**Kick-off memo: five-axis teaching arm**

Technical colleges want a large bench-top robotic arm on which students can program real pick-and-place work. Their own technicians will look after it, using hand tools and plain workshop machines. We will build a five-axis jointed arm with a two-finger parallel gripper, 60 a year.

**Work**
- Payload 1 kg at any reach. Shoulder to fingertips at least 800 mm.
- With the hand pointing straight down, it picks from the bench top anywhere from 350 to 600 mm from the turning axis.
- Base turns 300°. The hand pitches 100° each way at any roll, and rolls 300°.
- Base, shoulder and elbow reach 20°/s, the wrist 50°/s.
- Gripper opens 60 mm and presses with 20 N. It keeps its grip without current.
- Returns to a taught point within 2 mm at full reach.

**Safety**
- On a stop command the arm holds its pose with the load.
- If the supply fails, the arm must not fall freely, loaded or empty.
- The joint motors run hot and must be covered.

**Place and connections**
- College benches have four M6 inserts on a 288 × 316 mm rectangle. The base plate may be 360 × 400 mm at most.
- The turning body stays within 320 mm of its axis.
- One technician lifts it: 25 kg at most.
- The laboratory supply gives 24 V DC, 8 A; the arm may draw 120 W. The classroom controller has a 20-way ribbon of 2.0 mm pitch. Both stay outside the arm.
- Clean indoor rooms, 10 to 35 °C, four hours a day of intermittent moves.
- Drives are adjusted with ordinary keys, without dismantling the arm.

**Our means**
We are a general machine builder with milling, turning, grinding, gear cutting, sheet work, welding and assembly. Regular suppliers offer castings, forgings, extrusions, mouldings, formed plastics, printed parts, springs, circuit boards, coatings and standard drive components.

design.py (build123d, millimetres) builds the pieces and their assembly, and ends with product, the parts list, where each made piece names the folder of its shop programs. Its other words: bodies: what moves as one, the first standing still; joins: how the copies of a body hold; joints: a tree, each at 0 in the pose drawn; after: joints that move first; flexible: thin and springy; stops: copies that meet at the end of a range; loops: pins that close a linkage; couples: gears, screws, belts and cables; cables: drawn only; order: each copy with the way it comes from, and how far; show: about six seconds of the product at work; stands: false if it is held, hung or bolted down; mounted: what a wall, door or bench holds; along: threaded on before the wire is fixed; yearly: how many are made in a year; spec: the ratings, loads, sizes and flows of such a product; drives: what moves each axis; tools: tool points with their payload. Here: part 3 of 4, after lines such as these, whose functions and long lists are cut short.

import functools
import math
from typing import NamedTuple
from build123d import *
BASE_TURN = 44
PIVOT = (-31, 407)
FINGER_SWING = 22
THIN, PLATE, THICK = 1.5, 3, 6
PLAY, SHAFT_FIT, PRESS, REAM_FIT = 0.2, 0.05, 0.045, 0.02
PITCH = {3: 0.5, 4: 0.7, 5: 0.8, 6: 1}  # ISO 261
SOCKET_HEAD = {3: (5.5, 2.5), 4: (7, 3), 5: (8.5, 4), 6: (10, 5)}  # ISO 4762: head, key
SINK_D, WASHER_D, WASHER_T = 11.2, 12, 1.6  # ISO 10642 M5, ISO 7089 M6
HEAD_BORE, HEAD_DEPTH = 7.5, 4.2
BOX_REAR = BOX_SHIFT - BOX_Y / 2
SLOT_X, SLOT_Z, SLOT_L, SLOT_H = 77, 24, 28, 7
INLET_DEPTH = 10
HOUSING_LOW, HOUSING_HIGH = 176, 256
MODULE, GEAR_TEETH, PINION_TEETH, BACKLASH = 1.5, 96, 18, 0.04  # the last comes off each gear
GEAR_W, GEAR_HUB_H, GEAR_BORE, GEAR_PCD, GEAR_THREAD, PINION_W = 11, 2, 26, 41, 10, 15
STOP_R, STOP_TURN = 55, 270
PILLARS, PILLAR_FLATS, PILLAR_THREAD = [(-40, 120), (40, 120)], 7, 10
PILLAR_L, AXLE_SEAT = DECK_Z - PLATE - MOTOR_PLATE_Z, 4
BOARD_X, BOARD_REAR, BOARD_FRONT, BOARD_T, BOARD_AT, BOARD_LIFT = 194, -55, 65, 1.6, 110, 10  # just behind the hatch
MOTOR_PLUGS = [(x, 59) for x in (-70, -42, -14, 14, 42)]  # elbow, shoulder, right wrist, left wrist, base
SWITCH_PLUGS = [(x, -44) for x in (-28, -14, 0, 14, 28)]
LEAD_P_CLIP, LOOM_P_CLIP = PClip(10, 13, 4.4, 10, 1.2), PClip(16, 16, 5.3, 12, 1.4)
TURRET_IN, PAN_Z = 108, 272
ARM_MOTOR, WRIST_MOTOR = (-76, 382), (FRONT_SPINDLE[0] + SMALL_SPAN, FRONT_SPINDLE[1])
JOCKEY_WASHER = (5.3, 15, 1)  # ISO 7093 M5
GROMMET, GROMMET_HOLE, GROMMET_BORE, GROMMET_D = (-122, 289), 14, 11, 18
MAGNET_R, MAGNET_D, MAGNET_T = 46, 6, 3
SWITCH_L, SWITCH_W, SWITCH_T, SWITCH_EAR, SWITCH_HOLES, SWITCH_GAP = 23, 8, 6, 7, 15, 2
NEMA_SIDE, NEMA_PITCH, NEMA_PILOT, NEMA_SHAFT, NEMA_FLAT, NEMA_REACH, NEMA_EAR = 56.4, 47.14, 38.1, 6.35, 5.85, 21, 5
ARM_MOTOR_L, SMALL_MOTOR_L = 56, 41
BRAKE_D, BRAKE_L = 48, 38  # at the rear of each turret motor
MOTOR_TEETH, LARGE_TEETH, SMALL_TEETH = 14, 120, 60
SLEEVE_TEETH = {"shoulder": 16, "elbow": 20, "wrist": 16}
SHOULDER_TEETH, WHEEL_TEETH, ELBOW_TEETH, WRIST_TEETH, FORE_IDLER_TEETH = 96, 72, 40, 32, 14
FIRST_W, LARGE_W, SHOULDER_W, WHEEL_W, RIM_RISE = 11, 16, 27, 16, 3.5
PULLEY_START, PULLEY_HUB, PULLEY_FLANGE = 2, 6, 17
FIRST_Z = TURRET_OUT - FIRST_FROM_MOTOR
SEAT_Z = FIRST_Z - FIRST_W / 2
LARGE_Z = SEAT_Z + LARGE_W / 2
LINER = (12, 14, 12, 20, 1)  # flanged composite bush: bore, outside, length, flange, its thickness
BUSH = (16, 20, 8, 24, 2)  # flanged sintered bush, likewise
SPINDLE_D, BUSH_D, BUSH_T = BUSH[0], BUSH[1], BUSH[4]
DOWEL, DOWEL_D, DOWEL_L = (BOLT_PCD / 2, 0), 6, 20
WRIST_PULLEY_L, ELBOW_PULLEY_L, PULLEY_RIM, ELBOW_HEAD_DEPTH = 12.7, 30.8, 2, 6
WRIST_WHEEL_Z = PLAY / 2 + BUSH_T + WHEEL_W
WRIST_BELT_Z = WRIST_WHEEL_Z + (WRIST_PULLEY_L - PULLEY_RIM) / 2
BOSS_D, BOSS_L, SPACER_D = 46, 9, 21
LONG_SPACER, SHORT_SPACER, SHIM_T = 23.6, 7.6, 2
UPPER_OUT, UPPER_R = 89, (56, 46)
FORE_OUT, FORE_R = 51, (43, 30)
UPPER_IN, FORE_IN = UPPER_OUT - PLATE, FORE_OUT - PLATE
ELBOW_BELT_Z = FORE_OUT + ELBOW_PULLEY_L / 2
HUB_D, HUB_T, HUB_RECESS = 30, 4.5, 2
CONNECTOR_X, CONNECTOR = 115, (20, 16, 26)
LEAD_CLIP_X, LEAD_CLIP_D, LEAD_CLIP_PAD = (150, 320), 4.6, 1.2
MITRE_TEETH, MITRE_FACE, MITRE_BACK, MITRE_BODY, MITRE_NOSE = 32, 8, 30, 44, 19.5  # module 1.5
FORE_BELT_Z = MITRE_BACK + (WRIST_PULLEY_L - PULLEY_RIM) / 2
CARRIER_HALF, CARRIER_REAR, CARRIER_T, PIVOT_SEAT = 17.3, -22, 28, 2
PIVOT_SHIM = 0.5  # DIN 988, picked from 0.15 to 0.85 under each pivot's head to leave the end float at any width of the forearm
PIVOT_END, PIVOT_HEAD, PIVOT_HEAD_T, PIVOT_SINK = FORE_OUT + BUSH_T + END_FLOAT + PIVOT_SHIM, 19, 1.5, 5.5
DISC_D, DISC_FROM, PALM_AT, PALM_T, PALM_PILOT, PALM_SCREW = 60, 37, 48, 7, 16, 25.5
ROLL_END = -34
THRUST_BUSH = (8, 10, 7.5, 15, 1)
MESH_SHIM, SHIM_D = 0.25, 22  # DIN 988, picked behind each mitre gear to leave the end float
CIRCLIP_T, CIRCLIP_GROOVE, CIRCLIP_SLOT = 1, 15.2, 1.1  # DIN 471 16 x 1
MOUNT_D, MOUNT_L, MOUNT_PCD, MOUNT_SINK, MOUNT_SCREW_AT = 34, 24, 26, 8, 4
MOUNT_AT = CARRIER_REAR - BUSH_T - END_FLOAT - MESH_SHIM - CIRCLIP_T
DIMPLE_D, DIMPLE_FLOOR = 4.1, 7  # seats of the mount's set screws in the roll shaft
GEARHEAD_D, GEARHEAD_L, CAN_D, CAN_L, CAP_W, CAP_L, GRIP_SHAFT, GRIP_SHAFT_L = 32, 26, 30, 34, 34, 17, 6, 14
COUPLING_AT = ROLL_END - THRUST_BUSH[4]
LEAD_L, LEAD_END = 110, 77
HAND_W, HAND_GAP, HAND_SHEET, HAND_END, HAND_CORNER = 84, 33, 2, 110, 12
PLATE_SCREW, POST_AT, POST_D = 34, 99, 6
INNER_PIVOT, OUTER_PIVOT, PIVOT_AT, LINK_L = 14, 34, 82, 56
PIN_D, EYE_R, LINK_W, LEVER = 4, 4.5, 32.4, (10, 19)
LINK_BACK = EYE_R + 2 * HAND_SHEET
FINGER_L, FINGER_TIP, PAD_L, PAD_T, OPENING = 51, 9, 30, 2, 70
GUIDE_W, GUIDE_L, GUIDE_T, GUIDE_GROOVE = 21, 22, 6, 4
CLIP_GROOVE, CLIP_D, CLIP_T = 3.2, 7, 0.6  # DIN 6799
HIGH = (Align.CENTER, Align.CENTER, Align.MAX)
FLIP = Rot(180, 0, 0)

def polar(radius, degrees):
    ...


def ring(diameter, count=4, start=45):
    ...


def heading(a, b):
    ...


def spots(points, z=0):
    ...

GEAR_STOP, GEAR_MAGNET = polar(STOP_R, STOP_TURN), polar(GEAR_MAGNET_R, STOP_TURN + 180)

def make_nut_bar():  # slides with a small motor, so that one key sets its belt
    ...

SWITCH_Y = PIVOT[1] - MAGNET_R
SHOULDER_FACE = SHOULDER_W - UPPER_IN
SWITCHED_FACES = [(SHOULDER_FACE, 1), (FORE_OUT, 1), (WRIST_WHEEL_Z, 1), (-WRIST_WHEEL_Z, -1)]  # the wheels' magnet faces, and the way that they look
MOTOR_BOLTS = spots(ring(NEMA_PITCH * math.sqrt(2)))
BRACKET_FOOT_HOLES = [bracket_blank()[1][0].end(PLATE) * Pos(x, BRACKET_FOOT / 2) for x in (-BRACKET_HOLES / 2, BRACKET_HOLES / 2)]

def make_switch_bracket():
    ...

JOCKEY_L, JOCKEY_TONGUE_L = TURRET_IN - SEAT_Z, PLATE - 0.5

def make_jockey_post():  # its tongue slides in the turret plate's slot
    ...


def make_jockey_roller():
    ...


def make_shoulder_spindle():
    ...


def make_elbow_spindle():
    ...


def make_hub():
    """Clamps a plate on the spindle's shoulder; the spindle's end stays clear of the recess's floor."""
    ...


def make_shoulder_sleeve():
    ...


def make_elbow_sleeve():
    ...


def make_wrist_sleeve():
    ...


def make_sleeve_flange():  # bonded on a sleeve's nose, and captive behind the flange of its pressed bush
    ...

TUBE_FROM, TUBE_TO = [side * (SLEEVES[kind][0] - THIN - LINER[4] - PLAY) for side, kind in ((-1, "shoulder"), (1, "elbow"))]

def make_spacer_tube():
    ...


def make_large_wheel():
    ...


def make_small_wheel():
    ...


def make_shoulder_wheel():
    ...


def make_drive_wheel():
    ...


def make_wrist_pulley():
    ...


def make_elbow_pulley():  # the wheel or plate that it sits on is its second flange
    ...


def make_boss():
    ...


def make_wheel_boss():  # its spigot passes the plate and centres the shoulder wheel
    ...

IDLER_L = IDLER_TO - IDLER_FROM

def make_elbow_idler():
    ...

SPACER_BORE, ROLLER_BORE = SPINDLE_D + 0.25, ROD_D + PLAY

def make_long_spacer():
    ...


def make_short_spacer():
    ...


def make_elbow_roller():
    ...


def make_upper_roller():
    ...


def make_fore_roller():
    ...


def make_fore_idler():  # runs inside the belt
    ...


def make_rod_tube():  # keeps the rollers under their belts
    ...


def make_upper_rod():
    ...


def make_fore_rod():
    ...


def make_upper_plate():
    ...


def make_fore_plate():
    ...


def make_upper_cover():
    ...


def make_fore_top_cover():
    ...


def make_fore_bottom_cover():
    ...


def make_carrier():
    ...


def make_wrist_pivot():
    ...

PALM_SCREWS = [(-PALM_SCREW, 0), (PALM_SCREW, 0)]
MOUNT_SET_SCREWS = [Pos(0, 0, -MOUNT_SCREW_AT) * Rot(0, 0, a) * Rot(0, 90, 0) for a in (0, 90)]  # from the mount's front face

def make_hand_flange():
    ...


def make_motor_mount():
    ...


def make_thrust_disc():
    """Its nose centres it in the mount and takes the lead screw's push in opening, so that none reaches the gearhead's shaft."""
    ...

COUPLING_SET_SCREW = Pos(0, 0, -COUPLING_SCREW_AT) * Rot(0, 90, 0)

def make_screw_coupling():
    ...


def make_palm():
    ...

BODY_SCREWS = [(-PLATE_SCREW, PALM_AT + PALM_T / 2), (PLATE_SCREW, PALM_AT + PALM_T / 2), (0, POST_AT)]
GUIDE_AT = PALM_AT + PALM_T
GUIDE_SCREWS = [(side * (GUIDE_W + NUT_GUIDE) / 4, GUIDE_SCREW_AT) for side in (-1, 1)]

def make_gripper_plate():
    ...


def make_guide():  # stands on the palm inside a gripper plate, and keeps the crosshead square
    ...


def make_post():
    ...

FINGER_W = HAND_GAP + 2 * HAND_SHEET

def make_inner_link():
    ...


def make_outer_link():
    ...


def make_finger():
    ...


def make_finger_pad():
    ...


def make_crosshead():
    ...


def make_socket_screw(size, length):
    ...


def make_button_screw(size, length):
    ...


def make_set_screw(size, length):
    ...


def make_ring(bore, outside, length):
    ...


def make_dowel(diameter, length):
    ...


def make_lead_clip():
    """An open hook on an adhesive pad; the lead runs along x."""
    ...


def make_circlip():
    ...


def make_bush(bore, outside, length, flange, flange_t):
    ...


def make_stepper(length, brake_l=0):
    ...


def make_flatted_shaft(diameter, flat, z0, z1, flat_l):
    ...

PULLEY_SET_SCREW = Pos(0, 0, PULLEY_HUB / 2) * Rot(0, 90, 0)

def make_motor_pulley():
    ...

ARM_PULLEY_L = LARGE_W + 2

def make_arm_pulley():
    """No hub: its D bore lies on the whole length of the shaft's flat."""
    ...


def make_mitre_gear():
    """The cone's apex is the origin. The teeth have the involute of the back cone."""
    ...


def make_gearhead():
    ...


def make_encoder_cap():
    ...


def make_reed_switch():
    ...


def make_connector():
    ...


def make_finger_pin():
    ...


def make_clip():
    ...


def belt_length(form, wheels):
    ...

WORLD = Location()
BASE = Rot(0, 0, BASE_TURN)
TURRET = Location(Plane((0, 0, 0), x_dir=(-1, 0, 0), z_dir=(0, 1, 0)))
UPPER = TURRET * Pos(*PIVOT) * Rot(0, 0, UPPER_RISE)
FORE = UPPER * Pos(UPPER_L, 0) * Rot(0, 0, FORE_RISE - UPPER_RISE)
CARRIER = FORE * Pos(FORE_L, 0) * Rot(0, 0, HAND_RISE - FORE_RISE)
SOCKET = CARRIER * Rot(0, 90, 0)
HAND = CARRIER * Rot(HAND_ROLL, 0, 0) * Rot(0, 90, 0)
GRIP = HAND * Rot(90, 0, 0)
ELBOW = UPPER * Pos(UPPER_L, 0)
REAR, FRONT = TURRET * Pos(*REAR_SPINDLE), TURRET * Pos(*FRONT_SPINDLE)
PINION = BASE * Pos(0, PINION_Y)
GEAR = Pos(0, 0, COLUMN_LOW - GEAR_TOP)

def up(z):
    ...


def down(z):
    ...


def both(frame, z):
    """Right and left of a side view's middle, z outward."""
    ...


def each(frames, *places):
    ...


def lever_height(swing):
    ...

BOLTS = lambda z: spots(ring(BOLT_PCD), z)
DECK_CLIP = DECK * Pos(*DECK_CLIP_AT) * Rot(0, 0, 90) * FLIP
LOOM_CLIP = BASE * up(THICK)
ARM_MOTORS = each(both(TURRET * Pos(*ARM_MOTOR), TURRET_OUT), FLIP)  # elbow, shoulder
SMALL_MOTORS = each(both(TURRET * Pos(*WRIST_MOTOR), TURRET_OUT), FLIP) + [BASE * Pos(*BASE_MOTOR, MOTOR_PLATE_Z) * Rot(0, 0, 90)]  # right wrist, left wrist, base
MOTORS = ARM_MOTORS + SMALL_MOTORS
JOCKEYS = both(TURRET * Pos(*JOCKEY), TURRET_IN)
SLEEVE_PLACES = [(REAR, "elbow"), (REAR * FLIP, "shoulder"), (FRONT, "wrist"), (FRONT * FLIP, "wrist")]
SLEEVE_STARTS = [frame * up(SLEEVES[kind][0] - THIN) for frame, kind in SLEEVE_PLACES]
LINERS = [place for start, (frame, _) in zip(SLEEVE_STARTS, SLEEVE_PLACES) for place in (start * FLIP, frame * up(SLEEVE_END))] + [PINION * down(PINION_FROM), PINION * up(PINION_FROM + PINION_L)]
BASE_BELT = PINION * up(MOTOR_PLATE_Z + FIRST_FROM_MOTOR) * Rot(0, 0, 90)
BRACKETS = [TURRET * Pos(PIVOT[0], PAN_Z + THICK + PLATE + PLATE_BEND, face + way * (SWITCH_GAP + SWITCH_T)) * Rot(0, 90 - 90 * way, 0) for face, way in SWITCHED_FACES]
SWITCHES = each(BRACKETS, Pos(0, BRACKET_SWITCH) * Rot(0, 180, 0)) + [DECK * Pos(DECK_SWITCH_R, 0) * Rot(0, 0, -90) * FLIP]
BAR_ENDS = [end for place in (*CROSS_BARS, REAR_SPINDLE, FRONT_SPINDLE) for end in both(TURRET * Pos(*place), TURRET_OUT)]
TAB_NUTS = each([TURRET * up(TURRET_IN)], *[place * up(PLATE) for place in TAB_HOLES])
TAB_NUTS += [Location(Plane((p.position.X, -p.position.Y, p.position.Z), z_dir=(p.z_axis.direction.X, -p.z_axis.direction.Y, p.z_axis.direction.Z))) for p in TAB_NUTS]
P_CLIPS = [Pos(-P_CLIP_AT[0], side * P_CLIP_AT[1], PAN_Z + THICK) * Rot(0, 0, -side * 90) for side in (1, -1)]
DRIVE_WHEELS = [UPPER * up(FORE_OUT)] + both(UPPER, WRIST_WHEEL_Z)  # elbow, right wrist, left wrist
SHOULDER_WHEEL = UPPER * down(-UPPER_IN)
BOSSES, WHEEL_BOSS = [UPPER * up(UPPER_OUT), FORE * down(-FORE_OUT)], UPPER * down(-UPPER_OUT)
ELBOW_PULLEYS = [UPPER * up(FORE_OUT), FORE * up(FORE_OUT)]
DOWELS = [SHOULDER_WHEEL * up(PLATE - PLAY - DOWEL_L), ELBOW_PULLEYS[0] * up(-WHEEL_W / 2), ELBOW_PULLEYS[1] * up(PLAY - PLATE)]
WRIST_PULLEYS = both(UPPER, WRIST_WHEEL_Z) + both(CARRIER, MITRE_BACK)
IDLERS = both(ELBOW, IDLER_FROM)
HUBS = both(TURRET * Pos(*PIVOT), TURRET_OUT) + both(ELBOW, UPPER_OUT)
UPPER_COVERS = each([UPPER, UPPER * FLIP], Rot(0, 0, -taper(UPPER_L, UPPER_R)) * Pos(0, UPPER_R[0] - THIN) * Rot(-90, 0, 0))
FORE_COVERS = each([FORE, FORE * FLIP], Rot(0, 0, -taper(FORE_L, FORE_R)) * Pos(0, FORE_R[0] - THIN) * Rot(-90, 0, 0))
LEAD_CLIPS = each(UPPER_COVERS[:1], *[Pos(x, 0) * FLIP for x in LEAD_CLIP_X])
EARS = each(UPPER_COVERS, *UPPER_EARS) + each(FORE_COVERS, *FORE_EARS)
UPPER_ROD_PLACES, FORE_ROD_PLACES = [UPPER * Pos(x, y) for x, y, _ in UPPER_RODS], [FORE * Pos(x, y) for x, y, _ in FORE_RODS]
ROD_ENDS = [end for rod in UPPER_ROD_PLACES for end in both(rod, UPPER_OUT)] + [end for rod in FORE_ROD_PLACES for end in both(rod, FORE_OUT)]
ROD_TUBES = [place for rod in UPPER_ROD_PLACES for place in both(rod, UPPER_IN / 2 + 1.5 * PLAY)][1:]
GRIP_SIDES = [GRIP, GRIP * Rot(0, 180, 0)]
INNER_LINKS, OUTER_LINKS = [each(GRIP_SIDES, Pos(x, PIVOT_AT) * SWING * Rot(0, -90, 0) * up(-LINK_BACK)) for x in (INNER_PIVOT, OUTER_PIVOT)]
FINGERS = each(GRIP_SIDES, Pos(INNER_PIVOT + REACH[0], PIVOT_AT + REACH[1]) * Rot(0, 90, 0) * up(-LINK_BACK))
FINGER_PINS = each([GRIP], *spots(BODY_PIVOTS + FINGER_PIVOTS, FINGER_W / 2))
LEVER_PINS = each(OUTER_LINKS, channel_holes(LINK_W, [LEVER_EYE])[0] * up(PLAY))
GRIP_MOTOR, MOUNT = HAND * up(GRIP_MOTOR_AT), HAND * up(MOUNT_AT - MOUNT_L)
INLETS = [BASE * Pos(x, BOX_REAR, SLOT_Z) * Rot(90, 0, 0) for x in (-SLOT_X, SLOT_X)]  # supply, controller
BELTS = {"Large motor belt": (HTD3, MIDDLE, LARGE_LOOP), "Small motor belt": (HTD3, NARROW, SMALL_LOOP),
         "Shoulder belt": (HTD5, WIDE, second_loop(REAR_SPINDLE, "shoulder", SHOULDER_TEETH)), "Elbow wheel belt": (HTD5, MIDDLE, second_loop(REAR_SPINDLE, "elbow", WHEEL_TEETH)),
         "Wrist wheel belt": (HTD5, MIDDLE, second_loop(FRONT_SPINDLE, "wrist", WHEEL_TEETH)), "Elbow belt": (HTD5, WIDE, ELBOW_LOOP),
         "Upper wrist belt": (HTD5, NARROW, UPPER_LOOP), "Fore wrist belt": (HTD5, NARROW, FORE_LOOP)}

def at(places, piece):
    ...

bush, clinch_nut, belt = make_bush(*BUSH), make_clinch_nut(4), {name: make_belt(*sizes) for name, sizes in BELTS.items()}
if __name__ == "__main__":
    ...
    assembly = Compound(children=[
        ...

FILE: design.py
        *at(each(BAR_ENDS[:4], up(WASHER_T)) + each(BAR_ENDS[4:], up(PLATE)), make_button_screw(6, 16)),  # Bar screw
        *at(BRACKETS, make_switch_bracket()),  # Switch bracket
        *at(each(each(BRACKETS, *BRACKET_FOOT_HOLES), FLIP), make_socket_screw(4, 8)),  # Bracket screw
        *at(SWITCHES, make_reed_switch()),  # Home switch
        *at(each(SWITCHES, *[Pos(x, -SWITCH_EAR, PLATE) for x in (-SWITCH_HOLES / 2, SWITCH_HOLES / 2)]), make_socket_screw(3, 6)),  # Switch screw
        *at([SHOULDER_WHEEL * Pos(-MAGNET_R, 0, -SHOULDER_W)] + each(DRIVE_WHEELS, Pos(-MAGNET_R, 0, -MAGNET_T)) + [GEAR * Pos(*GEAR_MAGNET, GEAR_W - MAGNET_T)], make_ring(0, MAGNET_D, MAGNET_T)),  # Magnet

        *at(ARM_MOTORS, make_stepper(ARM_MOTOR_L, BRAKE_L)),  # Arm motor
        *at(ARM_MOTORS, make_flatted_shaft(NEMA_SHAFT, NEMA_FLAT, -18, NEMA_REACH, 18)),  # Arm motor shaft
        *at(SMALL_MOTORS[:2], make_stepper(SMALL_MOTOR_L, BRAKE_L)),  # Small motor
        *at(SMALL_MOTORS[:2], make_flatted_shaft(NEMA_SHAFT, NEMA_FLAT, -18, NEMA_REACH, 18)),  # Small motor shaft
        SMALL_MOTORS[2] * make_stepper(SMALL_MOTOR_L),  # Base motor-1
        SMALL_MOTORS[2] * make_flatted_shaft(NEMA_SHAFT, NEMA_FLAT, -18, NEMA_REACH, 18),  # Base motor shaft-1
        *at(each(each(MOTORS, *MOTOR_BOLTS), down(-NEMA_EAR)), make_socket_screw(4, 12)),  # Motor screw
        *at(each(each(ARM_MOTORS, *MOTOR_BOLTS), up(PLATE)), clinch_nut),  # Motor nut
        *at(each(SMALL_MOTORS, *spots([(0, -NEMA_PITCH / 2), (0, NEMA_PITCH / 2)], PLATE)), make_nut_bar()),  # Nut bar
        *at(each(ARM_MOTORS, up(NEMA_REACH - ARM_PULLEY_L)), make_arm_pulley()),  # Arm pulley
        *at(each(SMALL_MOTORS, up(PULLEY_START)), make_motor_pulley()),  # Motor pulley
        *at(each(SMALL_MOTORS, up(PULLEY_START) * PULLEY_SET_SCREW * up(NEMA_FLAT - NEMA_SHAFT / 2 + 5)), make_set_screw(3, 5)),  # Pulley set screw
        *at(JOCKEYS, make_jockey_post()),  # Jockey post
        *at(each(JOCKEYS, up(PLAY - JOCKEY_L)), make_jockey_roller()),  # Jockey roller
        *at(each(JOCKEYS, up(PLATE)), make_ring(*JOCKEY_WASHER)),  # Jockey washer
        *at(each(JOCKEYS, up(PLATE + JOCKEY_WASHER[2])), make_button_screw(5, 10)),  # Jockey screw
        SLEEVE_STARTS[0] * make_elbow_sleeve(),  # Elbow sleeve-1
        SLEEVE_STARTS[1] * make_shoulder_sleeve(),  # Shoulder sleeve-1
        *at(SLEEVE_STARTS[2:], make_wrist_sleeve()),  # Wrist sleeve
        *at(SLEEVE_STARTS, make_sleeve_flange()),  # Sleeve flange
        *at(LINERS, make_bush(*LINER)),  # Sleeve bush
        REAR * up(TUBE_FROM) * make_spacer_tube(),  # Spacer tube-1
        *at(both(REAR, SEAT_Z), make_large_wheel()),  # Large wheel
        *at(both(FRONT, SEAT_Z) + [BASE_BELT * up(-FIRST_W / 2)], make_small_wheel()),  # Small wheel
        *at(each([REAR], up(LARGE_Z), up(-LARGE_Z)), belt["Large motor belt"]),  # Large motor belt
        *at(each([FRONT], up(FIRST_Z), up(-FIRST_Z)) + [BASE_BELT], belt["Small motor belt"]),  # Small motor belt
        REAR * up(SHOULDER_FACE - SHOULDER_W / 2) * belt["Shoulder belt"],  # Shoulder belt-1
        REAR * up(FORE_OUT - WHEEL_W / 2) * belt["Elbow wheel belt"],  # Elbow wheel belt-1
        *at(each([FRONT], *[up(side * (WRIST_WHEEL_Z - WHEEL_W / 2 + PLAY)) for side in (1, -1)]), belt["Wrist wheel belt"]),  # Wrist wheel belt

        TURRET * Pos(*PIVOT) * make_shoulder_spindle(),  # Shoulder spindle-1
        ELBOW * make_elbow_spindle(),  # Elbow spindle-1
        *at(HUBS, make_hub()),  # Hub
        *at(each(HUBS, up(HUB_T)), make_button_screw(6, 16)),  # Hub screw
        SHOULDER_WHEEL * make_shoulder_wheel(),  # Shoulder wheel-1
        *at(each(DOWELS, Pos(*DOWEL)), make_dowel(DOWEL_D, DOWEL_L)),  # Wheel dowel
        *at(DRIVE_WHEELS, make_drive_wheel()),  # Drive wheel
        *at([SHOULDER_WHEEL * down(-SHOULDER_W)] + each(DRIVE_WHEELS, down(-WHEEL_W)), bush),  # Wheel bush
        *at(BOSSES, make_boss()),  # Boss
        WHEEL_BOSS * make_wheel_boss(),  # Wheel boss-1
        *at(each(BOSSES, up(BOSS_L), down(-PLATE)) + [WHEEL_BOSS * up(BOSS_L)], bush),  # Boss bush
        *at(each(BOSSES, *BOLTS(BOSS_L - HEAD_DEPTH)), make_socket_screw(4, 10)),  # Boss screw
        *at(each([WHEEL_BOSS], *BOLTS(BOSS_L - HEAD_DEPTH)) + each(WRIST_PULLEYS[:2], *BOLTS(WRIST_PULLEY_L - HEAD_DEPTH)), make_socket_screw(4, 16)),  # Wheel screw
        *at(ELBOW_PULLEYS, make_elbow_pulley()),  # Elbow pulley
        *at(each(ELBOW_PULLEYS, up(ELBOW_PULLEY_L)) + [ELBOW_PULLEYS[1] * down(-PLATE)], bush),  # Elbow pulley bush
        *at(each(ELBOW_PULLEYS[:1], *BOLTS(ELBOW_PULLEY_L - ELBOW_HEAD_DEPTH)), make_socket_screw(4, 40)),  # Elbow wheel screw
        *at(each(ELBOW_PULLEYS[1:], *BOLTS(ELBOW_PULLEY_L - ELBOW_HEAD_DEPTH)), make_socket_screw(4, 30)),  # Elbow pulley screw
        *at(WRIST_PULLEYS, make_wrist_pulley()),  # Wrist pulley
        *at(each(WRIST_PULLEYS, up(WRIST_PULLEY_L)), bush),  # Wrist pulley bush
        *at([UPPER * up(SHOULDER_FACE + BUSH_T + PLAY), ELBOW * up(-UPPER_IN + PLAY), ELBOW * up(-LONG_SPACER / 2)], make_long_spacer()),  # Long spacer
        *at(both(UPPER, TURRET_IN - PLAY - SHORT_SPACER), make_short_spacer()),  # Short spacer
        ELBOW * up(UPPER_IN - SHIM_T) * make_ring(SPACER_BORE, SHIM_D, SHIM_T),  # Shim-1
        *at(IDLERS, make_elbow_idler()),  # Elbow idler
        *at(each(IDLERS, FLIP, up(IDLER_L)), bush),  # Idler bush

        *at(each([UPPER], up(UPPER_IN), up(-UPPER_OUT)), make_upper_plate()),  # Upper plate
        *at(UPPER_COVERS, make_upper_cover()),  # Upper cover
        *at(LEAD_CLIPS + [DECK_CLIP], make_lead_clip()),  # Lead clip
        *at(each([FORE], up(FORE_IN), up(-FORE_OUT)), make_fore_plate()),  # Fore plate
        FORE_COVERS[0] * make_fore_top_cover(),  # Fore top cover-1
        FORE_COVERS[1] * make_fore_bottom_cover(),  # Fore bottom cover-1
        *at(each(each([UPPER * up(UPPER_IN)] + both(FORE, FORE_IN), *BOLTS(0)), FLIP), clinch_nut),  # Plate nut
        *at(each(EARS, FLIP), clinch_nut),  # Ear nut
        *at(each(EARS, up(THIN + PLATE)), make_button_screw(4, 8)),  # Link screw
        *at(UPPER_ROD_PLACES, make_upper_rod()),  # Upper rod
        *at(FORE_ROD_PLACES, make_fore_rod()),  # Fore rod
        *at(ROD_ENDS, make_button_screw(5, 12)),  # Rod screw
        *at([place for rod in UPPER_ROD_PLACES for place in both(rod, PLAY / 2)], make_upper_roller()),  # Upper roller
        UPPER_ROD_PLACES[0] * up((UPPER_IN + PLAY) / 2) * make_elbow_roller(),  # Elbow roller-1
        *at(ROD_TUBES, make_rod_tube()),  # Rod tube
        *at(both(FORE_ROD_PLACES[0], PLAY), make_fore_roller()),  # Fore roller
        *at(both(FORE_ROD_PLACES[1], PLAY), make_fore_idler()),  # Fore idler
        UPPER * up(ELBOW_BELT_Z) * belt["Elbow belt"],  # Elbow belt-1
        *at(each([UPPER], up(WRIST_BELT_Z), up(-WRIST_BELT_Z)), belt["Upper wrist belt"]),  # Upper wrist belt
        *at(each([FORE], up(FORE_BELT_Z), up(-FORE_BELT_Z)), belt["Fore wrist belt"]),  # Fore wrist belt
        FORE_COVERS[0] * Pos(CONNECTOR_X, 0, THIN) * make_connector(),  # Gripper connector-1

        *at(both(CARRIER, FORE_OUT), bush),  # Wrist bush
        CARRIER * make_carrier(),  # Carrier-1
        *at([SOCKET * up(CARRIER_HALF), SOCKET * down(CARRIER_REAR)], bush),  # Carrier bush
        *at(both(CARRIER, CARRIER_HALF - PIVOT_SEAT), make_wrist_pivot()),  # Wrist pivot
        *at(both(CARRIER, PIVOT_END - PIVOT_SHIM), make_ring(SPINDLE_D, SHIM_D, PIVOT_SHIM)),  # Pivot shim
        *at(both(CARRIER, PIVOT_END + PIVOT_HEAD_T - PIVOT_SINK), make_socket_screw(4, 40)),  # Pivot screw
        *at(both(CARRIER, 0) + [HAND], make_mitre_gear()),  # Mitre gear
        *at(each(both(CARRIER, MITRE_NOSE), FLIP), bush),  # Mitre bush
        *at(each(WRIST_PULLEYS[2:], *BOLTS(WRIST_PULLEY_L - HEAD_DEPTH)), make_socket_screw(4, 14)),  # Mitre screw
        HAND * make_hand_flange(),  # Hand flange-1
        *at(each([HAND], *BOLTS(PALM_AT - HEAD_DEPTH)), make_socket_screw(4, 20)),  # Hand flange screw
        HAND * down(ROLL_END) * make_bush(*THRUST_BUSH),  # Thrust bush-1
        *at(both(CARRIER, FORE_OUT + BUSH_T - BUSH[2] - MESH_SHIM) + [HAND * up(MOUNT_AT + CIRCLIP_T)], make_ring(SPINDLE_D, SHIM_D, MESH_SHIM)),  # Mesh shim
        HAND * up(MOUNT_AT) * make_circlip(),  # Circlip-1
        MOUNT * make_motor_mount(),  # Motor mount-1
        *at(each(each([MOUNT * up(MOUNT_L)], *MOUNT_SET_SCREWS), up(DIMPLE_FLOOR + 10)), make_set_screw(4, 10)),  # Mount set screw
        GRIP_MOTOR * make_thrust_disc(),  # Thrust disc-1
        *at(each([MOUNT], *spots(ring(MOUNT_PCD), MOUNT_L - MOUNT_SINK)), make_socket_screw(3, 25)),  # Grip motor screw
        GRIP_MOTOR * make_gearhead(),  # Grip gearhead-1
        GRIP_MOTOR * up(-GEARHEAD_L - CAN_L) * make_ring(0, CAN_D, CAN_L),  # Grip motor can-1
        GRIP_MOTOR * up(-GEARHEAD_L - CAN_L) * make_encoder_cap(),  # Grip motor cap-1
        GRIP_MOTOR * make_flatted_shaft(GRIP_SHAFT - 0.02, 5.49, -10, GRIP_SHAFT_L, 11),  # Grip motor shaft-1
        HAND * up(COUPLING_AT) * make_screw_coupling(),  # Screw coupling-1
        HAND * up(COUPLING_AT) * COUPLING_SET_SCREW * up(GRIP_SHAFT / 2 + 3.5) * make_set_screw(3, 4),  # Coupling set screw-1
        HAND * up(LEAD_END) * Cylinder(6 / 2, LEAD_L, align=HIGH),  # Lead screw-1
        HAND * up(lever_height(FINGER_SWING)) * make_crosshead(),  # Crosshead-1
        HAND * up(PALM_AT) * make_palm(),  # Palm-1
        *at(each([HAND], *spots(PALM_SCREWS, PALM_AT + PALM_T - HEAD_DEPTH)), make_socket_screw(4, 12)),  # Palm screw
        *at(each(GRIP_SIDES, up(HAND_GAP / 2)), make_gripper_plate()),  # Gripper plate
        GRIP * Pos(0, POST_AT) * make_post(),  # Post-1
        *at(each(GRIP_SIDES, Pos(0, GUIDE_AT, HAND_GAP / 2 - GUIDE_T)), make_guide()),  # Guide
        *at(each(GRIP_SIDES, *spots(BODY_SCREWS + GUIDE_SCREWS, FINGER_W / 2)), make_button_screw(3, 8)),  # Gripper screw
        *at(INNER_LINKS, make_inner_link()),  # Inner link
        *at(OUTER_LINKS, make_outer_link()),  # Outer link
        *at(LEVER_PINS, make_dowel(PIN_D, LINK_W - 2 * PLAY)),  # Lever pin
        *at(FINGERS, make_finger()),  # Finger
        *at(each(FINGERS, Pos(0, FINGER_L - PAD_L / 2 - 1, -PAD_T)), make_finger_pad()),  # Finger pad
        *at(FINGER_PINS, make_finger_pin()),  # Finger pin
        *at(each(FINGER_PINS, up(-FINGER_W - 0.1 - CLIP_T)), make_clip()),  # Pin clip
    ])

# ---- The product
def named(piece, *numbers):
    """Copies by number; a pair of numbers stands for all from the first to the second."""
    return [f"{piece}-{k}" for n in numbers or (1,) for k in (range(n[0], n[1] + 1) if isinstance(n, tuple) else (n,))]


def point(frame, *local):
    return [round(v, 3) for v in (frame * Pos(*local)).position] if local else [round(v, 3) for v in frame.position]


def way(frame, *local):
    return [round(v, 6) for v in (frame * Pos(*local)).position - frame.position]


def made(name, material, finish):
    return name, {"folder": name.lower().replace(" ", "_"), "material": material, "finish": finish}


def female(size, place, length):
    return {"male": False, "d": size, "pitch": PITCH[size], "from": point(place), "to": point(place, 0, 0, length)}


def belt_entry(form, width, wheels):
    teeth = round(belt_length(form, wheels) / form.pitch)
    return {"bought": f"timing belt HTD {form.pitch}M, {width} wide, endless, {teeth * form.pitch} long, {teeth} teeth", "material": "rubber", "finish": "black rubber",
            "grams": round(teeth * form.pitch ** 2 * width * 0.00072, 1), "flexible": True}


def hinge(name, on, moves, frame, span=None, axis=None):
    return {"name": name, "type": "hinge", "on": on, "moves": moves, "at": point(frame), "axis": axis or way(frame, 0, 0, 1), **({"range": span} if span else {})}


def belted(follows, drive, follower, driver, belt):
    return {"follows": follows, "drive": drive, "between": [follower, driver], "belt": belt}


def put(copies, frame=WORLD, toward=(0, 0, 1), travel=80):
    return {"put": [copies] if isinstance(copies, str) else copies, "from": way(frame, *toward), "travel": travel}


def hung(copies):
    return [{"put": [copy], "in_place": "wound"} for copy in copies]


def group(name, *steps):
    return {"group": name, "steps": [s for step in steps for s in (step if isinstance(step, list) else [step])]}


def first(copy):
    return {"put": [copy]}


SHEET, ALLOY, BRASS, ACETAL = "aluminium 5052-H32", "aluminium 6061-T6", "brass C360", "acetal (POM)"
STEEL, FREE_STEEL, MILD_STEEL = "steel C45", "free-cutting steel 11SMnPb30", "mild steel S235"
BEIGE, BLACK = "#aeab99 paint", "#202022 anodised aluminium"
BRAKE = f", with a rear power-off brake {BRAKE_D} x {BRAKE_L}, 1 N m, 24 V 10 W"
ARM_STEPPER = "NEMA stepper motor 23, 56 x 56, D shaft 6.35, 1.2 N m, 1.5 A winding" + BRAKE
BASE_STEPPER = "NEMA stepper motor 23, 56 x 41, D shaft 6.35, 0.55 N m, 1.5 A winding"
SMALL_STEPPER = BASE_STEPPER + BRAKE
GEAR_MOTOR = "planetary gear motor 32 mm, 24 V 6 W, 200 rpm, 0.4 N m, encoder"
# The ISO 2795 bush 16 x 20 x 16, which its supplier faces to length
BUSH_ENTRY = {"bought": "flanged sintered bush 16 x 20 x 8, flange 24 x 2", "material": "sintered bronze", "finish": "#6f5f40 bronze", "grams": 8}
RIGHT, LEFT, AHEAD, BELOW = (0, 0, 1), (0, 0, -1), (1, 0, 0), (0, 0, -1)
ACROSS = way(TURRET, 0, 0, 1)
STOP_ANGLE = 180 - 2 * math.degrees(math.asin(SOCKET_HEAD[6][0] / 2 / STOP_R))
BASE_RANGE = [round(side * STOP_ANGLE - (90 - BASE_TURN), 1) for side in (-1, 1)]
swing_at = lambda opening: math.degrees(math.asin((opening / 2 + LINK_BACK + PAD_T - INNER_PIVOT) / LINK_L))
GRIP_RANGE = [round(lever_height(swing_at(opening)) - lever_height(FINGER_SWING), 2) for opening in (0, OPENING)]
LARGE_RATIO, SMALL_RATIO = LARGE_TEETH / MOTOR_TEETH, SMALL_TEETH / MOTOR_TEETH
RATIO = {"base": SMALL_RATIO * GEAR_TEETH / PINION_TEETH, "shoulder": LARGE_RATIO * SHOULDER_TEETH / SLEEVE_TEETH["shoulder"],
         "elbow": LARGE_RATIO * WHEEL_TEETH / SLEEVE_TEETH["elbow"], "wrist": SMALL_RATIO * WHEEL_TEETH / SLEEVE_TEETH["wrist"]}
MOTOR_PARTS = [("Arm motor", 1), ("Arm motor", 2), ("Small motor", 1), ("Small motor", 2), ("Base motor", 1)]
MOTOR_NAMES = ["elbow", "shoulder", "right wrist", "left wrist", "base"]
SLEEVE_NAMES = ["Elbow sleeve-1", "Shoulder sleeve-1", "Wrist sleeve-1", "Wrist sleeve-2", "Base pinion-1"]
MOTOR_PULLEYS = named("Arm pulley", (1, 2)) + named("Motor pulley", (1, 3))
FIRST_WHEELS = named("Large wheel", (1, 2)) + named("Small wheel", (1, 3))
FIRST_BELTS = named("Large motor belt", (1, 2)) + named("Small motor belt", (1, 3))
motor_case = lambda k: "{}-{}".format(*MOTOR_PARTS[k])
motor_shaft = lambda k: "{} shaft-{}".format(*MOTOR_PARTS[k])
four = lambda piece, k: named(piece, (4 * k + 1, 4 * k + 4))
two = lambda piece, k: named(piece, (2 * k + 1, 2 * k + 2))


def drive(joint, k, holding, ratio, speed, **more):
    """At its rated 1.5 A rms a phase a stepper has its full holding torque, and runs at half of it; the belts pass on 96%."""
    return {"joint": joint, "by": [motor_case(k), motor_shaft(k)], "rated": round(0.48 * holding * ratio, 1), "peak": round(0.96 * holding * ratio, 1), "speed": speed, **more}


def motor_steps(k):
    place = MOTORS[k]
    nuts, set_screws = (four("Motor nut", k), []) if k < 2 else (two("Nut bar", k - 2), [put(f"Pulley set screw-{k - 1}", place, AHEAD, 40)])
    return [group(f"{MOTOR_NAMES[k]} motor", {"put": [motor_case(k), motor_shaft(k)]}, put(MOTOR_PULLEYS[k], place), set_screws),
            put(nuts, place), put(f"@{MOTOR_NAMES[k]} motor", place, BELOW), put(four("Motor screw", k), place, BELOW)]


def side_steps(k):
    """A turret plate with its two motors and its jockey."""
    place = JOCKEYS[k]
    return [first(("Right", "Left")[k] + " turret plate-1"),
            *[{"put": [f"Tab nut-{n + 1}"], "path": [way(TAB_NUTS[n], 0, 0, 6), way(place, 0, 0, 40)]} for n in range(3 * k, 3 * k + 3)],
            put(named("Cam stop", k + 1, k + 3), place, BELOW, 20), put(f"Grommet-{k + 1}", place, travel=40), *motor_steps(k), *motor_steps(k + 2),
            group(f"jockey {k + 1}", first(f"Jockey post-{k + 1}"), put(f"Jockey roller-{k + 1}", place, travel=30)), put(f"@jockey {k + 1}", place, BELOW, 40),
            put(f"Jockey washer-{k + 1}", place), put(f"Jockey screw-{k + 1}", place)]


def sleeve_group(k):
    frame = SLEEVE_PLACES[k][0] if k < 4 else PINION * FLIP
    near, far = two("Sleeve bush", k)[::1 if k < 4 else -1]
    flange = [put(f"Sleeve flange-{k + 1}", frame, BELOW, 30)] if k < 4 else []
    return group(f"{MOTOR_NAMES[k]} reduction", first(SLEEVE_NAMES[k]), flange, put(near, frame, BELOW, 30), put(far, frame, travel=30), put(FIRST_WHEELS[k], frame, travel=40))


def boss_group(k):
    return group(f"boss {k + 1}", first(f"Boss-{k + 1}"), put(f"Boss bush-{2 * k + 1}", BOSSES[k], travel=20), put(f"Boss bush-{2 * k + 2}", BOSSES[k], BELOW, 20))


def stack(*copies):
    """Each goes onto its spindle or rod from the right, which is still open."""
    return [put(copy, TURRET, RIGHT, 240) for copy in copies]


def wheel_group(k, pulley, screws):
    frame = DRIVE_WHEELS[k]
    return group(f"drive wheel {k + 1}", first(f"Drive wheel-{k + 1}"), put(f"Magnet-{k + 2}", frame, travel=20), put(f"Wheel bush-{k + 2}", frame, BELOW, 20),
                 put(pulley, frame, travel=20), put(screws, frame))


def cover_group(name, cover, numbers, *more):
    """Clinch nuts go in from between the ears."""
    half = len(numbers) // 2
    return group(name, first(cover), *[{"put": named("Ear nut", *part), "path": [way(EARS[part[0] - 1], 0, 0, -6), way(EARS[part[0] - 1], 0, side * 40, 0)]}
                                       for part, side in ((numbers[:half], 1), (numbers[half:], -1))], *more)


def cable(d, finish, *through):
    return {"d": d, "finish": finish, "through": [[body, point(frame, *place), way(frame, *toward)] for body, frame, place, toward in through]}


PLUG_Z, LOOM_Z, LOOM_BEND = THICK + BOARD_LIFT + BOARD_T + 8, 58, 24
BORE_PLACES = ring(16, 8, 22.5) + [(0, 0)]  # side by side in the turret spindle


def from_plug(plug):
    return "frame", BASE, (plug[0], plug[1] + BOARD_AT, PLUG_Z), (0, 0, 1)


def riser(plug, k):
    """From its plug over the board and through the loom's clip; the free loop between the clip and the turret spindle takes the turret's twist."""
    x, y = BORE_PLACES[k]
    across, rise = polar(math.hypot(x, y), heading((0, 0), (x, y)) - BASE_TURN)
    clip_z, tight = LOOM_P_CLIP.band + LOOM_P_CLIP.bore / 2, 0.7
    return [from_plug(plug), ("frame", BASE, (across + plug[0] / 2, plug[1] + BOARD_AT - LOOM_BEND, LOOM_Z + rise), (-plug[0] / 100, -1, 0)),
            *[("frame", LOOM_CLIP, (tight * across, along, clip_z + tight * rise), (0, -1, 0)) for along in (LOOM_P_CLIP.width / 2, -LOOM_P_CLIP.width / 2)],
            ("frame", BASE, (across, rise - 2 * LOOM_BEND, LOOM_Z), (0, 0, 1)), ("turret", WORLD, (x, y, HOUSING_LOW - 30), (0, 0, 1)), ("turret", WORLD, (x, y, PAN_Z + THICK), (0, 0, 1))]


def inlet_lead(k, d, finish):
    """From a socket in the rear wall, with slack, to its plug on the board's edge."""
    edge = BOX_REAR - BOARD_AT - BOARD_REAR
    return cable(d, finish, *[("frame", INLETS[k], place, BELOW) for place in ((0, 0, -INLET_DEPTH), (0, LOOM_BEND, edge / 2), (0, THICK + BOARD_LIFT + BOARD_T + 4 - SLOT_Z, edge - 3))])


def motor_lead(k, bore, plug):
    side, arm = 1 - 2 * (k % 2), k < 2
    x, y = GROMMET[0] + (-2.4 if arm else 2.4), GROMMET[1]
    lane = side * (76 if arm else 69)
    inside = [("turret", TURRET, (-BORE_PLACES[bore][0], 298, side * (28 if arm else 24)), (0, 0, side)), ("turret", TURRET, (-12, 290, lane - side * 8), (-1, -0.2, side)),
              ("turret", TURRET, (-45, 286, lane), (-1, 0, 0)), ("turret", P_CLIPS[k % 2], (-2.3 if arm else 2.3, 0, LEAD_P_CLIP.band + LEAD_P_CLIP.bore / 2), (0, side, 0)),
              ("turret", TURRET, (x, y, side * 98), (0, 0, side)), ("turret", TURRET, (x, y, side * 118), (0, 0, side))]
    if arm:
        outside = [("turret", TURRET, (x + 16, y + 23, side * 150), (1, 1, side * 0.2)), ("turret", TURRET, (ARM_MOTOR[0], ARM_MOTOR[1] - NEMA_SIDE / 2, side * 156), (0, 1, 0))]
    else:
        outside = [("turret", TURRET, (x + 28, y + 8, side * 143), (1, 0.3, 0)), ("turret", TURRET, (WRIST_MOTOR[0] - NEMA_SIDE / 2, WRIST_MOTOR[1], side * 143), (1, 0, 0))]
    return cable(4.5, "black rubber", *riser(MOTOR_PLUGS[plug], bore), *inside, *outside)


def switch_lead(k, bore, plug):
    face, looks = SWITCHED_FACES[k]
    z, end = face + looks * (SWITCH_GAP + SWITCH_T / 2), PIVOT[0] + SWITCH_L / 2
    return cable(2.5, "grey plastic", *riser(SWITCH_PLUGS[plug], bore), ("turret", TURRET, (-BORE_PLACES[bore][0], 302, BORE_PLACES[bore][1]), (0, 1, 0)),
                 ("turret", TURRET, (-2 if abs(z) > 30 else -6, SWITCH_Y - 18, z), (0, 1, 0)), ("turret", TURRET, (end, SWITCH_Y, z), (-1, 0, 0)))


CABLE_LANE, IN_CLIP = -40, (0, 0, LEAD_CLIP_PAD + LEAD_CLIP_D / 2)
CONNECTOR_PLACE = FORE_COVERS[0] * Pos(CONNECTOR_X, 0, THIN)
GRIP_MOTOR_END = -GEARHEAD_L - CAN_L - CAP_L

product = {
    "name": "Five-axis teaching robot",
    "yearly": 60,
    "pieces": {
        **dict(made(name, SHEET, BEIGE) for name in ("Flange", "Base shell", "Front wall", "Hatch", "Rear wall", "Pan", "Right turret plate", "Left turret plate",
                                                     "Upper plate", "Upper cover", "Fore plate", "Fore top cover", "Fore bottom cover")),
        **dict(made(name, SHEET, "aluminium") for name in ("Deck", "Leg", "Motor plate", "Switch bracket", "Sleeve flange", "Gripper plate", "Inner link", "Outer link", "Finger")),
        **dict(made(name, ALLOY, "aluminium") for name in ("Bearing housing", "Turret spindle", "Base gear", "Elbow sleeve", "Shoulder sleeve", "Wrist sleeve", "Spacer tube", "Large wheel",
                                                           "Small wheel", "Boss", "Wheel boss", "Long spacer", "Short spacer", "Carrier", "Palm", "Post", "Upper rod", "Fore rod", "Rod tube")),
        **dict(made(name, ALLOY, "anodised aluminium") for name in ("Jockey post", "Guide")),
        **dict(made(name, ALLOY, BLACK) for name in ("Shoulder wheel", "Drive wheel", "Elbow pulley", "Wrist pulley", "Elbow idler", "Hand flange", "Thrust disc")),
        **dict(made(name, STEEL, "ground steel") for name in ("Pinion axle", "Cross bar", "Shoulder spindle", "Elbow spindle")),
        **dict(made(name, ACETAL, "black plastic") for name in ("Jockey roller", "Elbow roller", "Upper roller", "Fore roller", "Fore idler")),
        **dict(made(name, FREE_STEEL, "blackened steel") for name in ("Wrist pivot", "Screw coupling")),
        **dict(made(name, MILD_STEEL, "zinc steel") for name in ("Nut bar", "Tension cam")),
        **dict(made(name, "ABS", BEIGE) for name in ("Right cover", "Left cover")),
        **dict([made("Hub", BRASS, "#6f5f40 brass"), made("Base pinion", STEEL, "blackened steel"), made("Crosshead", BRASS, "brass"),
                made("Motor mount", ALLOY, "#a08850 anodised aluminium"), made("Finger pad", "rubber", "grey rubber"), made("Driver board", "FR4", "green plastic")]),
        # Every screw and set screw goes in with medium thread locker, but for those of covers and those that set a belt's tension.
        **{name: {"bought": standard, "finish": "blackened steel"} for name, standard in {
            "Box screw": "ISO7380 M4x8", "Hatch screw": "ISO7380 M4x8", "Foot screw": "ISO10642 M5x12", "Deck screw": "ISO4762 M5x16", "Board screw": "ISO4762 M3x16",
            "Loom screw": "ISO7380 M5x8", "Housing screw": "ISO4762 M5x16", "Gear screw": "ISO4762 M4x20", "Stop screw": "ISO4762 M6x10", "Axle screw": "ISO4762 M6x12",
            "Pillar screw": "ISO4762 M4x10", "Pillar top screw": "ISO4762 M4x16", "Pan screw": "ISO4762 M5x16", "Turret plate screw": "ISO7380 M5x8", "Jockey screw": "ISO7380 M5x10",
            "Cover screw": "ISO7380 M4x8", "Bar screw": "ISO7380 M6x16", "Bracket screw": "ISO4762 M4x8", "Switch screw": "ISO4762 M3x6", "Motor screw": "ISO4762 M4x12",
            "Pulley set screw": "ISO4026 M3x5", "Hub screw": "ISO7380 M6x16", "Boss screw": "ISO4762 M4x10", "Wheel screw": "ISO4762 M4x16", "Elbow wheel screw": "ISO4762 M4x40",
            "Elbow pulley screw": "ISO4762 M4x30", "Link screw": "ISO7380 M4x8", "Rod screw": "ISO7380 M5x12", "Pivot screw": "ISO4762 M4x40", "Mitre screw": "ISO4762 M4x14",
            "Hand flange screw": "ISO4762 M4x20", "Mount set screw": "ISO4026 M4x10", "Grip motor screw": "ISO4762 M3x25", "Coupling set screw": "ISO4026 M3x4",
            "Palm screw": "ISO4762 M4x12", "P-clip screw": "ISO7380 M4x8", "Gripper screw": "ISO7380 M3x8", "Pin clip": "DIN6799 3.2"}.items()},
        **{name: {"bought": standard} for name, standard in {
            "Foot nut": "CLINCH M5", "Leg nut": "CLINCH M4", "Hatch nut": "CLINCH M4", "Tab nut": "CLINCH M4", "Plate nut": "CLINCH M4", "Ear nut": "CLINCH M4",
            "Motor nut": "CLINCH M4", "Cam stop": "STANDOFF M4x6", "Bar washer": "ISO7089 M6", "Magnet": "MAGNET 6x3", "Lead screw": "ROD M6x110"}.items()},
        **{name: BUSH_ENTRY for name in ("Wheel bush", "Boss bush", "Elbow pulley bush", "Wrist pulley bush", "Idler bush", "Wrist bush", "Carrier bush", "Mitre bush")},
        **{name: belt_entry(*sizes) for name, sizes in BELTS.items()},
        "Sleeve bush": {"bought": "flanged composite bush 12 x 14 x 12, flange 20 x 1", "material": "steel, bronze and PTFE", "finish": "steel", "grams": 5},
        "Thrust bush": {"bought": "flanged composite bush 8 x 10 x 7.5, flange 15", "material": "steel, bronze and PTFE", "finish": "steel", "grams": 2},
        "Bearing outer ring": {"bought": "ball bearing 6810-2RS, 50 x 65 x 7", "material": "bearing steel", "finish": "steel", "grams": 28},
        "Bearing inner ring": {"bought": "ball bearing 6810-2RS, 50 x 65 x 7", "material": "bearing steel", "finish": "steel", "grams": 24},
        "Arm motor": {"bought": ARM_STEPPER, "material": "laminated steel", "finish": "black paint", "grams": 940},
        "Arm motor shaft": {"bought": ARM_STEPPER, "material": "stainless steel 303", "finish": "ground steel", "grams": 10},
        "Small motor": {"bought": SMALL_STEPPER, "material": "laminated steel", "finish": "black paint", "grams": 700},
        "Small motor shaft": {"bought": SMALL_STEPPER, "material": "stainless steel 303", "finish": "ground steel", "grams": 10},
        "Base motor": {"bought": BASE_STEPPER, "material": "laminated steel", "finish": "black paint", "grams": 450},
        "Base motor shaft": {"bought": BASE_STEPPER, "material": "stainless steel 303", "finish": "ground steel", "grams": 10},
        "Grip gearhead": {"bought": GEAR_MOTOR, "material": "steel", "finish": "#d6d3c8 zinc steel", "grams": 125, "threads": [female(3, place, 6) for place in spots(ring(MOUNT_PCD), -6)]},
        "Grip motor can": {"bought": GEAR_MOTOR, "material": "steel", "finish": "#a08850 zinc steel", "grams": 75},
        "Grip motor cap": {"bought": GEAR_MOTOR, "material": "PA6", "finish": "black plastic", "grams": 10},
        "Grip motor shaft": {"bought": GEAR_MOTOR, "material": "steel", "finish": "ground steel", "grams": 5},
        "Motor pulley": {"bought": "timing pulley HTD 3M, 14 teeth, 9 mm belt, bore 6.35", "material": "aluminium 6061", "finish": "aluminium", "grams": 6,
                         "threads": [female(3, PULLEY_SET_SCREW * up(NEMA_SHAFT / 2), 8.5 - NEMA_SHAFT / 2)]},
        "Arm pulley": {"bought": "timing pulley HTD 3M, 14 teeth, 15 mm belt, no hub, D bore 6.35", "material": "aluminium 6061", "finish": "aluminium", "grams": 4},
        # A stock gear that its supplier bores, recesses and taps to order; it runs in grease
        "Mitre gear": {"bought": "mitre bevel gear, module 1.5, 32 teeth, backlash 0.08, hard anodised, bore 20, four M4 holes", "material": "aluminium 7075-T6", "finish": BLACK, "grams": 33,
                       "threads": [female(4, place, 7) for place in BOLTS(MITRE_BACK - 7)]},
        "Home switch": {"bought": "reed switch sensor, flat, screw mount, 23 x 14 x 6, 100 V 0.5 A", "material": "PA6", "finish": "black plastic", "grams": 3},
        "Gripper connector": {"bought": "panel-mount nylon connector pair, 6 poles, keyed, 5 A", "material": "PA6", "finish": "#e4dfc8 plastic", "grams": 9},
        "Supply socket": {"bought": "snap-in panel socket, 8 poles in line, keyed, 3 A a pole", "material": "PA6", "finish": "black plastic", "grams": 3},
        "Controller socket": {"bought": "snap-in panel socket, 2 x 10 poles of 2.0 pitch, keyed, for a ribbon cable plug", "material": "PA6", "finish": "black plastic", "grams": 3},
        "Hole plug": {"bought": "snap-in hole plug 50", "material": "PA6", "finish": "#3a3436 plastic", "grams": 5, "flexible": True},
        "Grommet": {"bought": "rubber grommet, hole 14, bore 11, panel 3", "material": "rubber", "finish": "black rubber", "grams": 1},
        "Board spacer": {"bought": "aluminium round spacer M3 x 10, plain, outside 6", "material": "aluminium", "finish": "aluminium", "grams": 0.5},
        "Wheel dowel": {"bought": "hardened dowel pin 6 m6 x 20, steel, ISO 8734", "material": "hardened steel", "finish": "ground steel", "grams": 4.4},
        "Lever pin": {"bought": "hardened dowel pin 4 m6 x 32, steel, ISO 8734", "material": "hardened steel", "finish": "ground steel", "grams": 3.2},
        "P-clip": {"bought": "nylon P-clip 10 mm, 10 wide, M4, black", "material": "PA6", "finish": "black plastic", "grams": 0.9, "flexible": True},
        "Loom clip": {"bought": "nylon P-clip 16 mm, 12 wide, M5, black", "material": "PA6", "finish": "black plastic", "grams": 1.64, "flexible": True},
        "Lead clip": {"bought": "self-adhesive cable clip, nylon, 16 x 16, for 4 to 5 mm", "material": "PA6", "finish": "black plastic", "grams": 0.6},
        "Shim": {"bought": "shim ring DIN 988 16 x 22 x 2", "material": "spring steel", "finish": "steel", "grams": 2.8},
        "Mesh shim": {"bought": "shim ring DIN 988 16 x 22 x 0.25", "material": "spring steel", "finish": "steel", "grams": 0.35},
        "Pivot shim": {"bought": "shim ring DIN 988 16 x 22 x 0.5", "material": "spring steel", "finish": "blackened steel", "grams": 0.7},
        "Circlip": {"bought": "shaft circlip DIN 471 16 x 1, groove 15.2 x 1.1", "material": "spring steel", "finish": "blackened steel", "grams": 0.756},
        "Jockey washer": {"bought": "large or penny washer ISO7093 M5, 15 x 1, zinc steel", "material": "mild steel", "finish": "zinc steel", "grams": 1.21},
        "Pillar": {"bought": "hexagon standoff M4 x 40, female-female, 7 across flats, brass", "material": "brass", "finish": "brass", "grams": 12.78,
                   "threads": [female(4, end, PILLAR_THREAD) for end in (WORLD, down(PILLAR_L))]},
        "Finger pin": {"bought": "headed pin 4 x 39 with a groove for an E-clip", "material": "stainless steel 303", "finish": "#55524e steel", "grams": 4},
    },
    # The nine plain rollers spin freely under their belts and drive nothing; each is listed with the link that carries its rod or post
    "bodies": {
        "frame": named("Flange"),
        "turret": named("Turret spindle") + named("Bearing inner ring", (1, 2)) + named("Base gear") + named("Gear screw", (1, 4)) + named("Stop screw") + named("Magnet", 5)
        + named("Pan") + named("Pan screw", (1, 4)) + named("Right turret plate") + named("Left turret plate") + named("Turret plate screw", (1, 6)) + named("Right cover")
        + named("Left cover") + named("Cover screw", (1, 6)) + named("Tab nut", (1, 6)) + named("P-clip", (1, 2)) + named("P-clip screw", (1, 2))
        + named("Grommet", (1, 2)) + named("Cross bar", (1, 4)) + named("Bar washer", (1, 4)) + named("Bar screw", (1, 8)) + named("Tension cam", (1, 4)) + named("Cam stop", (1, 4))
        + named("Jockey post", (1, 2)) + named("Jockey roller", (1, 2)) + named("Jockey washer", (1, 2)) + named("Jockey screw", (1, 2))
        + named("Switch bracket", (1, 4)) + named("Bracket screw", (1, 8)) + named("Home switch", (1, 4)) + named("Switch screw", (1, 8)) + [motor_case(k) for k in range(4)]
        + named("Motor screw", (1, 16)) + named("Motor nut", (1, 8)) + named("Nut bar", (1, 4)) + named("Spacer tube") + FIRST_BELTS[:4] + named("Shoulder belt") + named("Elbow wheel belt")
        + named("Wrist wheel belt", (1, 2)) + named("Shoulder spindle") + named("Hub", (1, 2)) + named("Hub screw", (1, 2)) + named("Long spacer") + named("Short spacer", (1, 2)),
        **{f"{name} rotor": [motor_shaft(k), MOTOR_PULLEYS[k]] + [f"Pulley set screw-{k - 1}"] * (k > 1) for k, name in enumerate(MOTOR_NAMES)},
        **{f"{name} reduction": [SLEEVE_NAMES[k], FIRST_WHEELS[k], *two("Sleeve bush", k)] + [f"Sleeve flange-{k + 1}"] * (k < 4) for k, name in enumerate(MOTOR_NAMES)},
        "upper arm": named("Upper plate", (1, 2)) + named("Upper cover", (1, 2)) + named("Shoulder wheel") + named("Wheel bush") + named("Magnet") + named("Boss") + named("Wheel boss")
        + named("Boss bush", 1, 2, 5) + named("Boss screw", (1, 4)) + named("Wheel screw", (1, 4)) + named("Plate nut", (1, 4)) + named("Ear nut", (1, 12)) + named("Link screw", (1, 12))
        + named("Upper rod", (1, 2)) + named("Rod screw", (1, 4)) + named("Upper roller", (1, 4)) + named("Elbow roller") + named("Rod tube", (1, 3)) + named("Wheel dowel") + named("Lead clip", (1, 2))
        + named("Elbow belt") + named("Upper wrist belt", (1, 2)) + named("Elbow spindle")
        + named("Hub", (3, 4)) + named("Hub screw", (3, 4)) + named("Long spacer", (2, 3)) + named("Shim"),
        "elbow wheel": ["Drive wheel-1", "Wheel bush-2", "Magnet-2", "Elbow pulley-1", "Elbow pulley bush-1", "Wheel dowel-2", *four("Elbow wheel screw", 0)],
        **{f"{side} wrist wheel": [f"Drive wheel-{k + 2}", f"Wheel bush-{k + 3}", f"Magnet-{k + 3}", f"Wrist pulley-{k + 1}", f"Wrist pulley bush-{k + 1}", *four("Wheel screw", k + 1)]
           for k, side in enumerate(("right", "left"))},
        **{f"{side} idler": [f"Elbow idler-{k + 1}", *two("Idler bush", k)] for k, side in enumerate(("right", "left"))},
        "forearm": named("Fore plate", (1, 2)) + named("Fore top cover") + named("Fore bottom cover") + named("Elbow pulley", 2) + named("Elbow pulley bush", (2, 3))
        + named("Elbow pulley screw", (1, 4)) + named("Wheel dowel", 3) + named("Boss", 2) + named("Boss bush", (3, 4)) + named("Boss screw", (5, 8)) + named("Plate nut", (5, 12)) + named("Ear nut", (13, 20))
        + named("Link screw", (13, 20)) + named("Fore rod", (1, 2)) + named("Rod screw", (5, 8)) + named("Fore roller", (1, 2))
        + named("Fore wrist belt", (1, 2)) + named("Gripper connector") + named("Wrist bush", (1, 2)),
        **{f"{side} fore idler": named("Fore idler", k + 1) for k, side in enumerate(("right", "left"))},
        "carrier": named("Carrier") + named("Carrier bush", (1, 2)) + named("Wrist pivot", (1, 2)) + named("Pivot shim", (1, 2)) + named("Pivot screw", (1, 2)) + named("Mesh shim", (1, 2)),
        **{f"{side} mitre": [f"Mitre gear-{k + 1}", f"Mitre bush-{k + 1}", f"Wrist pulley-{k + 3}", f"Wrist pulley bush-{k + 3}", *four("Mitre screw", k)] for k, side in enumerate(("right", "left"))},
        "hand": named("Hand flange") + named("Mitre gear", 3) + named("Hand flange screw", (1, 4)) + named("Thrust bush") + named("Motor mount") + named("Mount set screw", (1, 2))
        + named("Mesh shim", 3) + named("Circlip") + named("Thrust disc") + named("Guide", (1, 2))
        + named("Grip motor screw", (1, 4)) + named("Grip gearhead") + named("Grip motor can") + named("Grip motor cap") + named("Palm") + named("Palm screw", (1, 2))
        + named("Gripper plate", (1, 2)) + named("Post") + named("Gripper screw", (1, 10)) + named("Finger pin", (1, 4)) + named("Pin clip", (1, 4)),
        "grip screw": ["Grip motor shaft-1", "Screw coupling-1", "Coupling set screw-1", "Lead screw-1"],
        "crosshead": named("Crosshead"),
        **{f"inner link {k}": named("Inner link", k) for k in (1, 2)},
        **{f"outer link {k}": named("Outer link", k) + named("Lever pin", k) for k in (1, 2)},
        **{f"finger {k}": named("Finger", k) + named("Finger pad", k) + two("Finger pin", k + 1) + two("Pin clip", k + 1) for k in (1, 2)},
    },
    "joins": [
        ["Front wall-1", "Base shell-1", "weld"], ["Rear wall-1", "Base shell-1", "weld"],  # TIG corner seams, dressed
        ["Hole plug-1", "Base shell-1", "snap"], ["Gripper connector-1", "Fore top cover-1", "snap"],
        ["Supply socket-1", "Rear wall-1", "snap"], ["Controller socket-1", "Rear wall-1", "snap"],
        ["Grommet-1", "Right turret plate-1", "snap"], ["Grommet-2", "Left turret plate-1", "snap"],
        *[[nut, f"Leg-{k + 1}", "press"] for k in range(2) for nut in four("Foot nut", k) + two("Leg nut", k)],
        *[[nut, "Front wall-1", "press"] for nut in four("Hatch nut", 0)],
        *[[nut, plate, "press"] for k, plate in enumerate(("Right turret plate-1", "Left turret plate-1"))
          for nut in named("Tab nut", (3 * k + 1, 3 * k + 3)) + four("Motor nut", k) + named("Cam stop", k + 1, k + 3)],
        *[[MOTOR_PULLEYS[k], motor_shaft(k), "glue"] for k in range(2)],  # the flat drives; a retainer keeps the pulley in its place
        *[[nut, plate, "press"] for k, plate in enumerate(("Upper plate-1", "Fore plate-1", "Fore plate-2")) for nut in four("Plate nut", k)],
        *[[nut, cover, "press"] for numbers, cover in (((1, 6), "Upper cover-1"), ((7, 12), "Upper cover-2"), ((13, 16), "Fore top cover-1"), ((17, 20), "Fore bottom cover-1"))
          for nut in named("Ear nut", numbers)],
        *[[f"Bearing outer ring-{k}", "Bearing housing-1", "press"] for k in (1, 2)],
        *[[f"Bearing inner ring-{k}", "Turret spindle-1", "glue"] for k in (1, 2)],  # a slip fit, with a bearing retainer that can be parted
        *[[copy, sleeve, "press"] for k, sleeve in enumerate(SLEEVE_NAMES) for copy in (FIRST_WHEELS[k], *two("Sleeve bush", k))],
        *[[f"Sleeve flange-{k + 1}", SLEEVE_NAMES[k], "glue"] for k in range(4)],
        *[[f"Wheel bush-{k + 1}", wheel, "press"] for k, wheel in enumerate(["Shoulder wheel-1", *named("Drive wheel", (1, 3))])],
        *[[f"Magnet-{k + 1}", wheel, "glue"] for k, wheel in enumerate(["Shoulder wheel-1", *named("Drive wheel", (1, 3)), "Base gear-1"])],
        *[[bush, f"Boss-{k + 1}", "press"] for k in range(2) for bush in two("Boss bush", k)], ["Boss bush-5", "Wheel boss-1", "press"],
        *[[bush, f"Elbow idler-{k + 1}", "press"] for k in range(2) for bush in two("Idler bush", k)],
        *[[f"Elbow pulley bush-{k}", f"Elbow pulley-{min(k, 2)}", "press"] for k in (1, 2, 3)],
        *[[f"Wrist pulley bush-{k}", f"Wrist pulley-{k}", "press"] for k in (1, 2, 3, 4)],
        *[join for k in (1, 2) for join in ([f"Wrist bush-{k}", f"Fore plate-{k}", "press"], [f"Carrier bush-{k}", "Carrier-1", "press"], [f"Mitre bush-{k}", f"Mitre gear-{k}", "press"],
                                            [f"Lever pin-{k}", f"Outer link-{k}", "press"], [f"Finger pad-{k}", f"Finger-{k}", "glue"])],
        *[[f"Wheel dowel-{k + 1}", wheel, "press"] for k, wheel in enumerate(("Shoulder wheel-1", "Elbow pulley-1", "Elbow pulley-2"))],
        *[[clip, "Upper cover-1", "glue"] for clip in two("Lead clip", 0)], ["Lead clip-3", "Deck-1", "glue"], ["Circlip-1", "Hand flange-1", "snap"],
        ["Thrust bush-1", "Hand flange-1", "press"], ["Lead screw-1", "Screw coupling-1", "glue"],  # thread locker
    ],
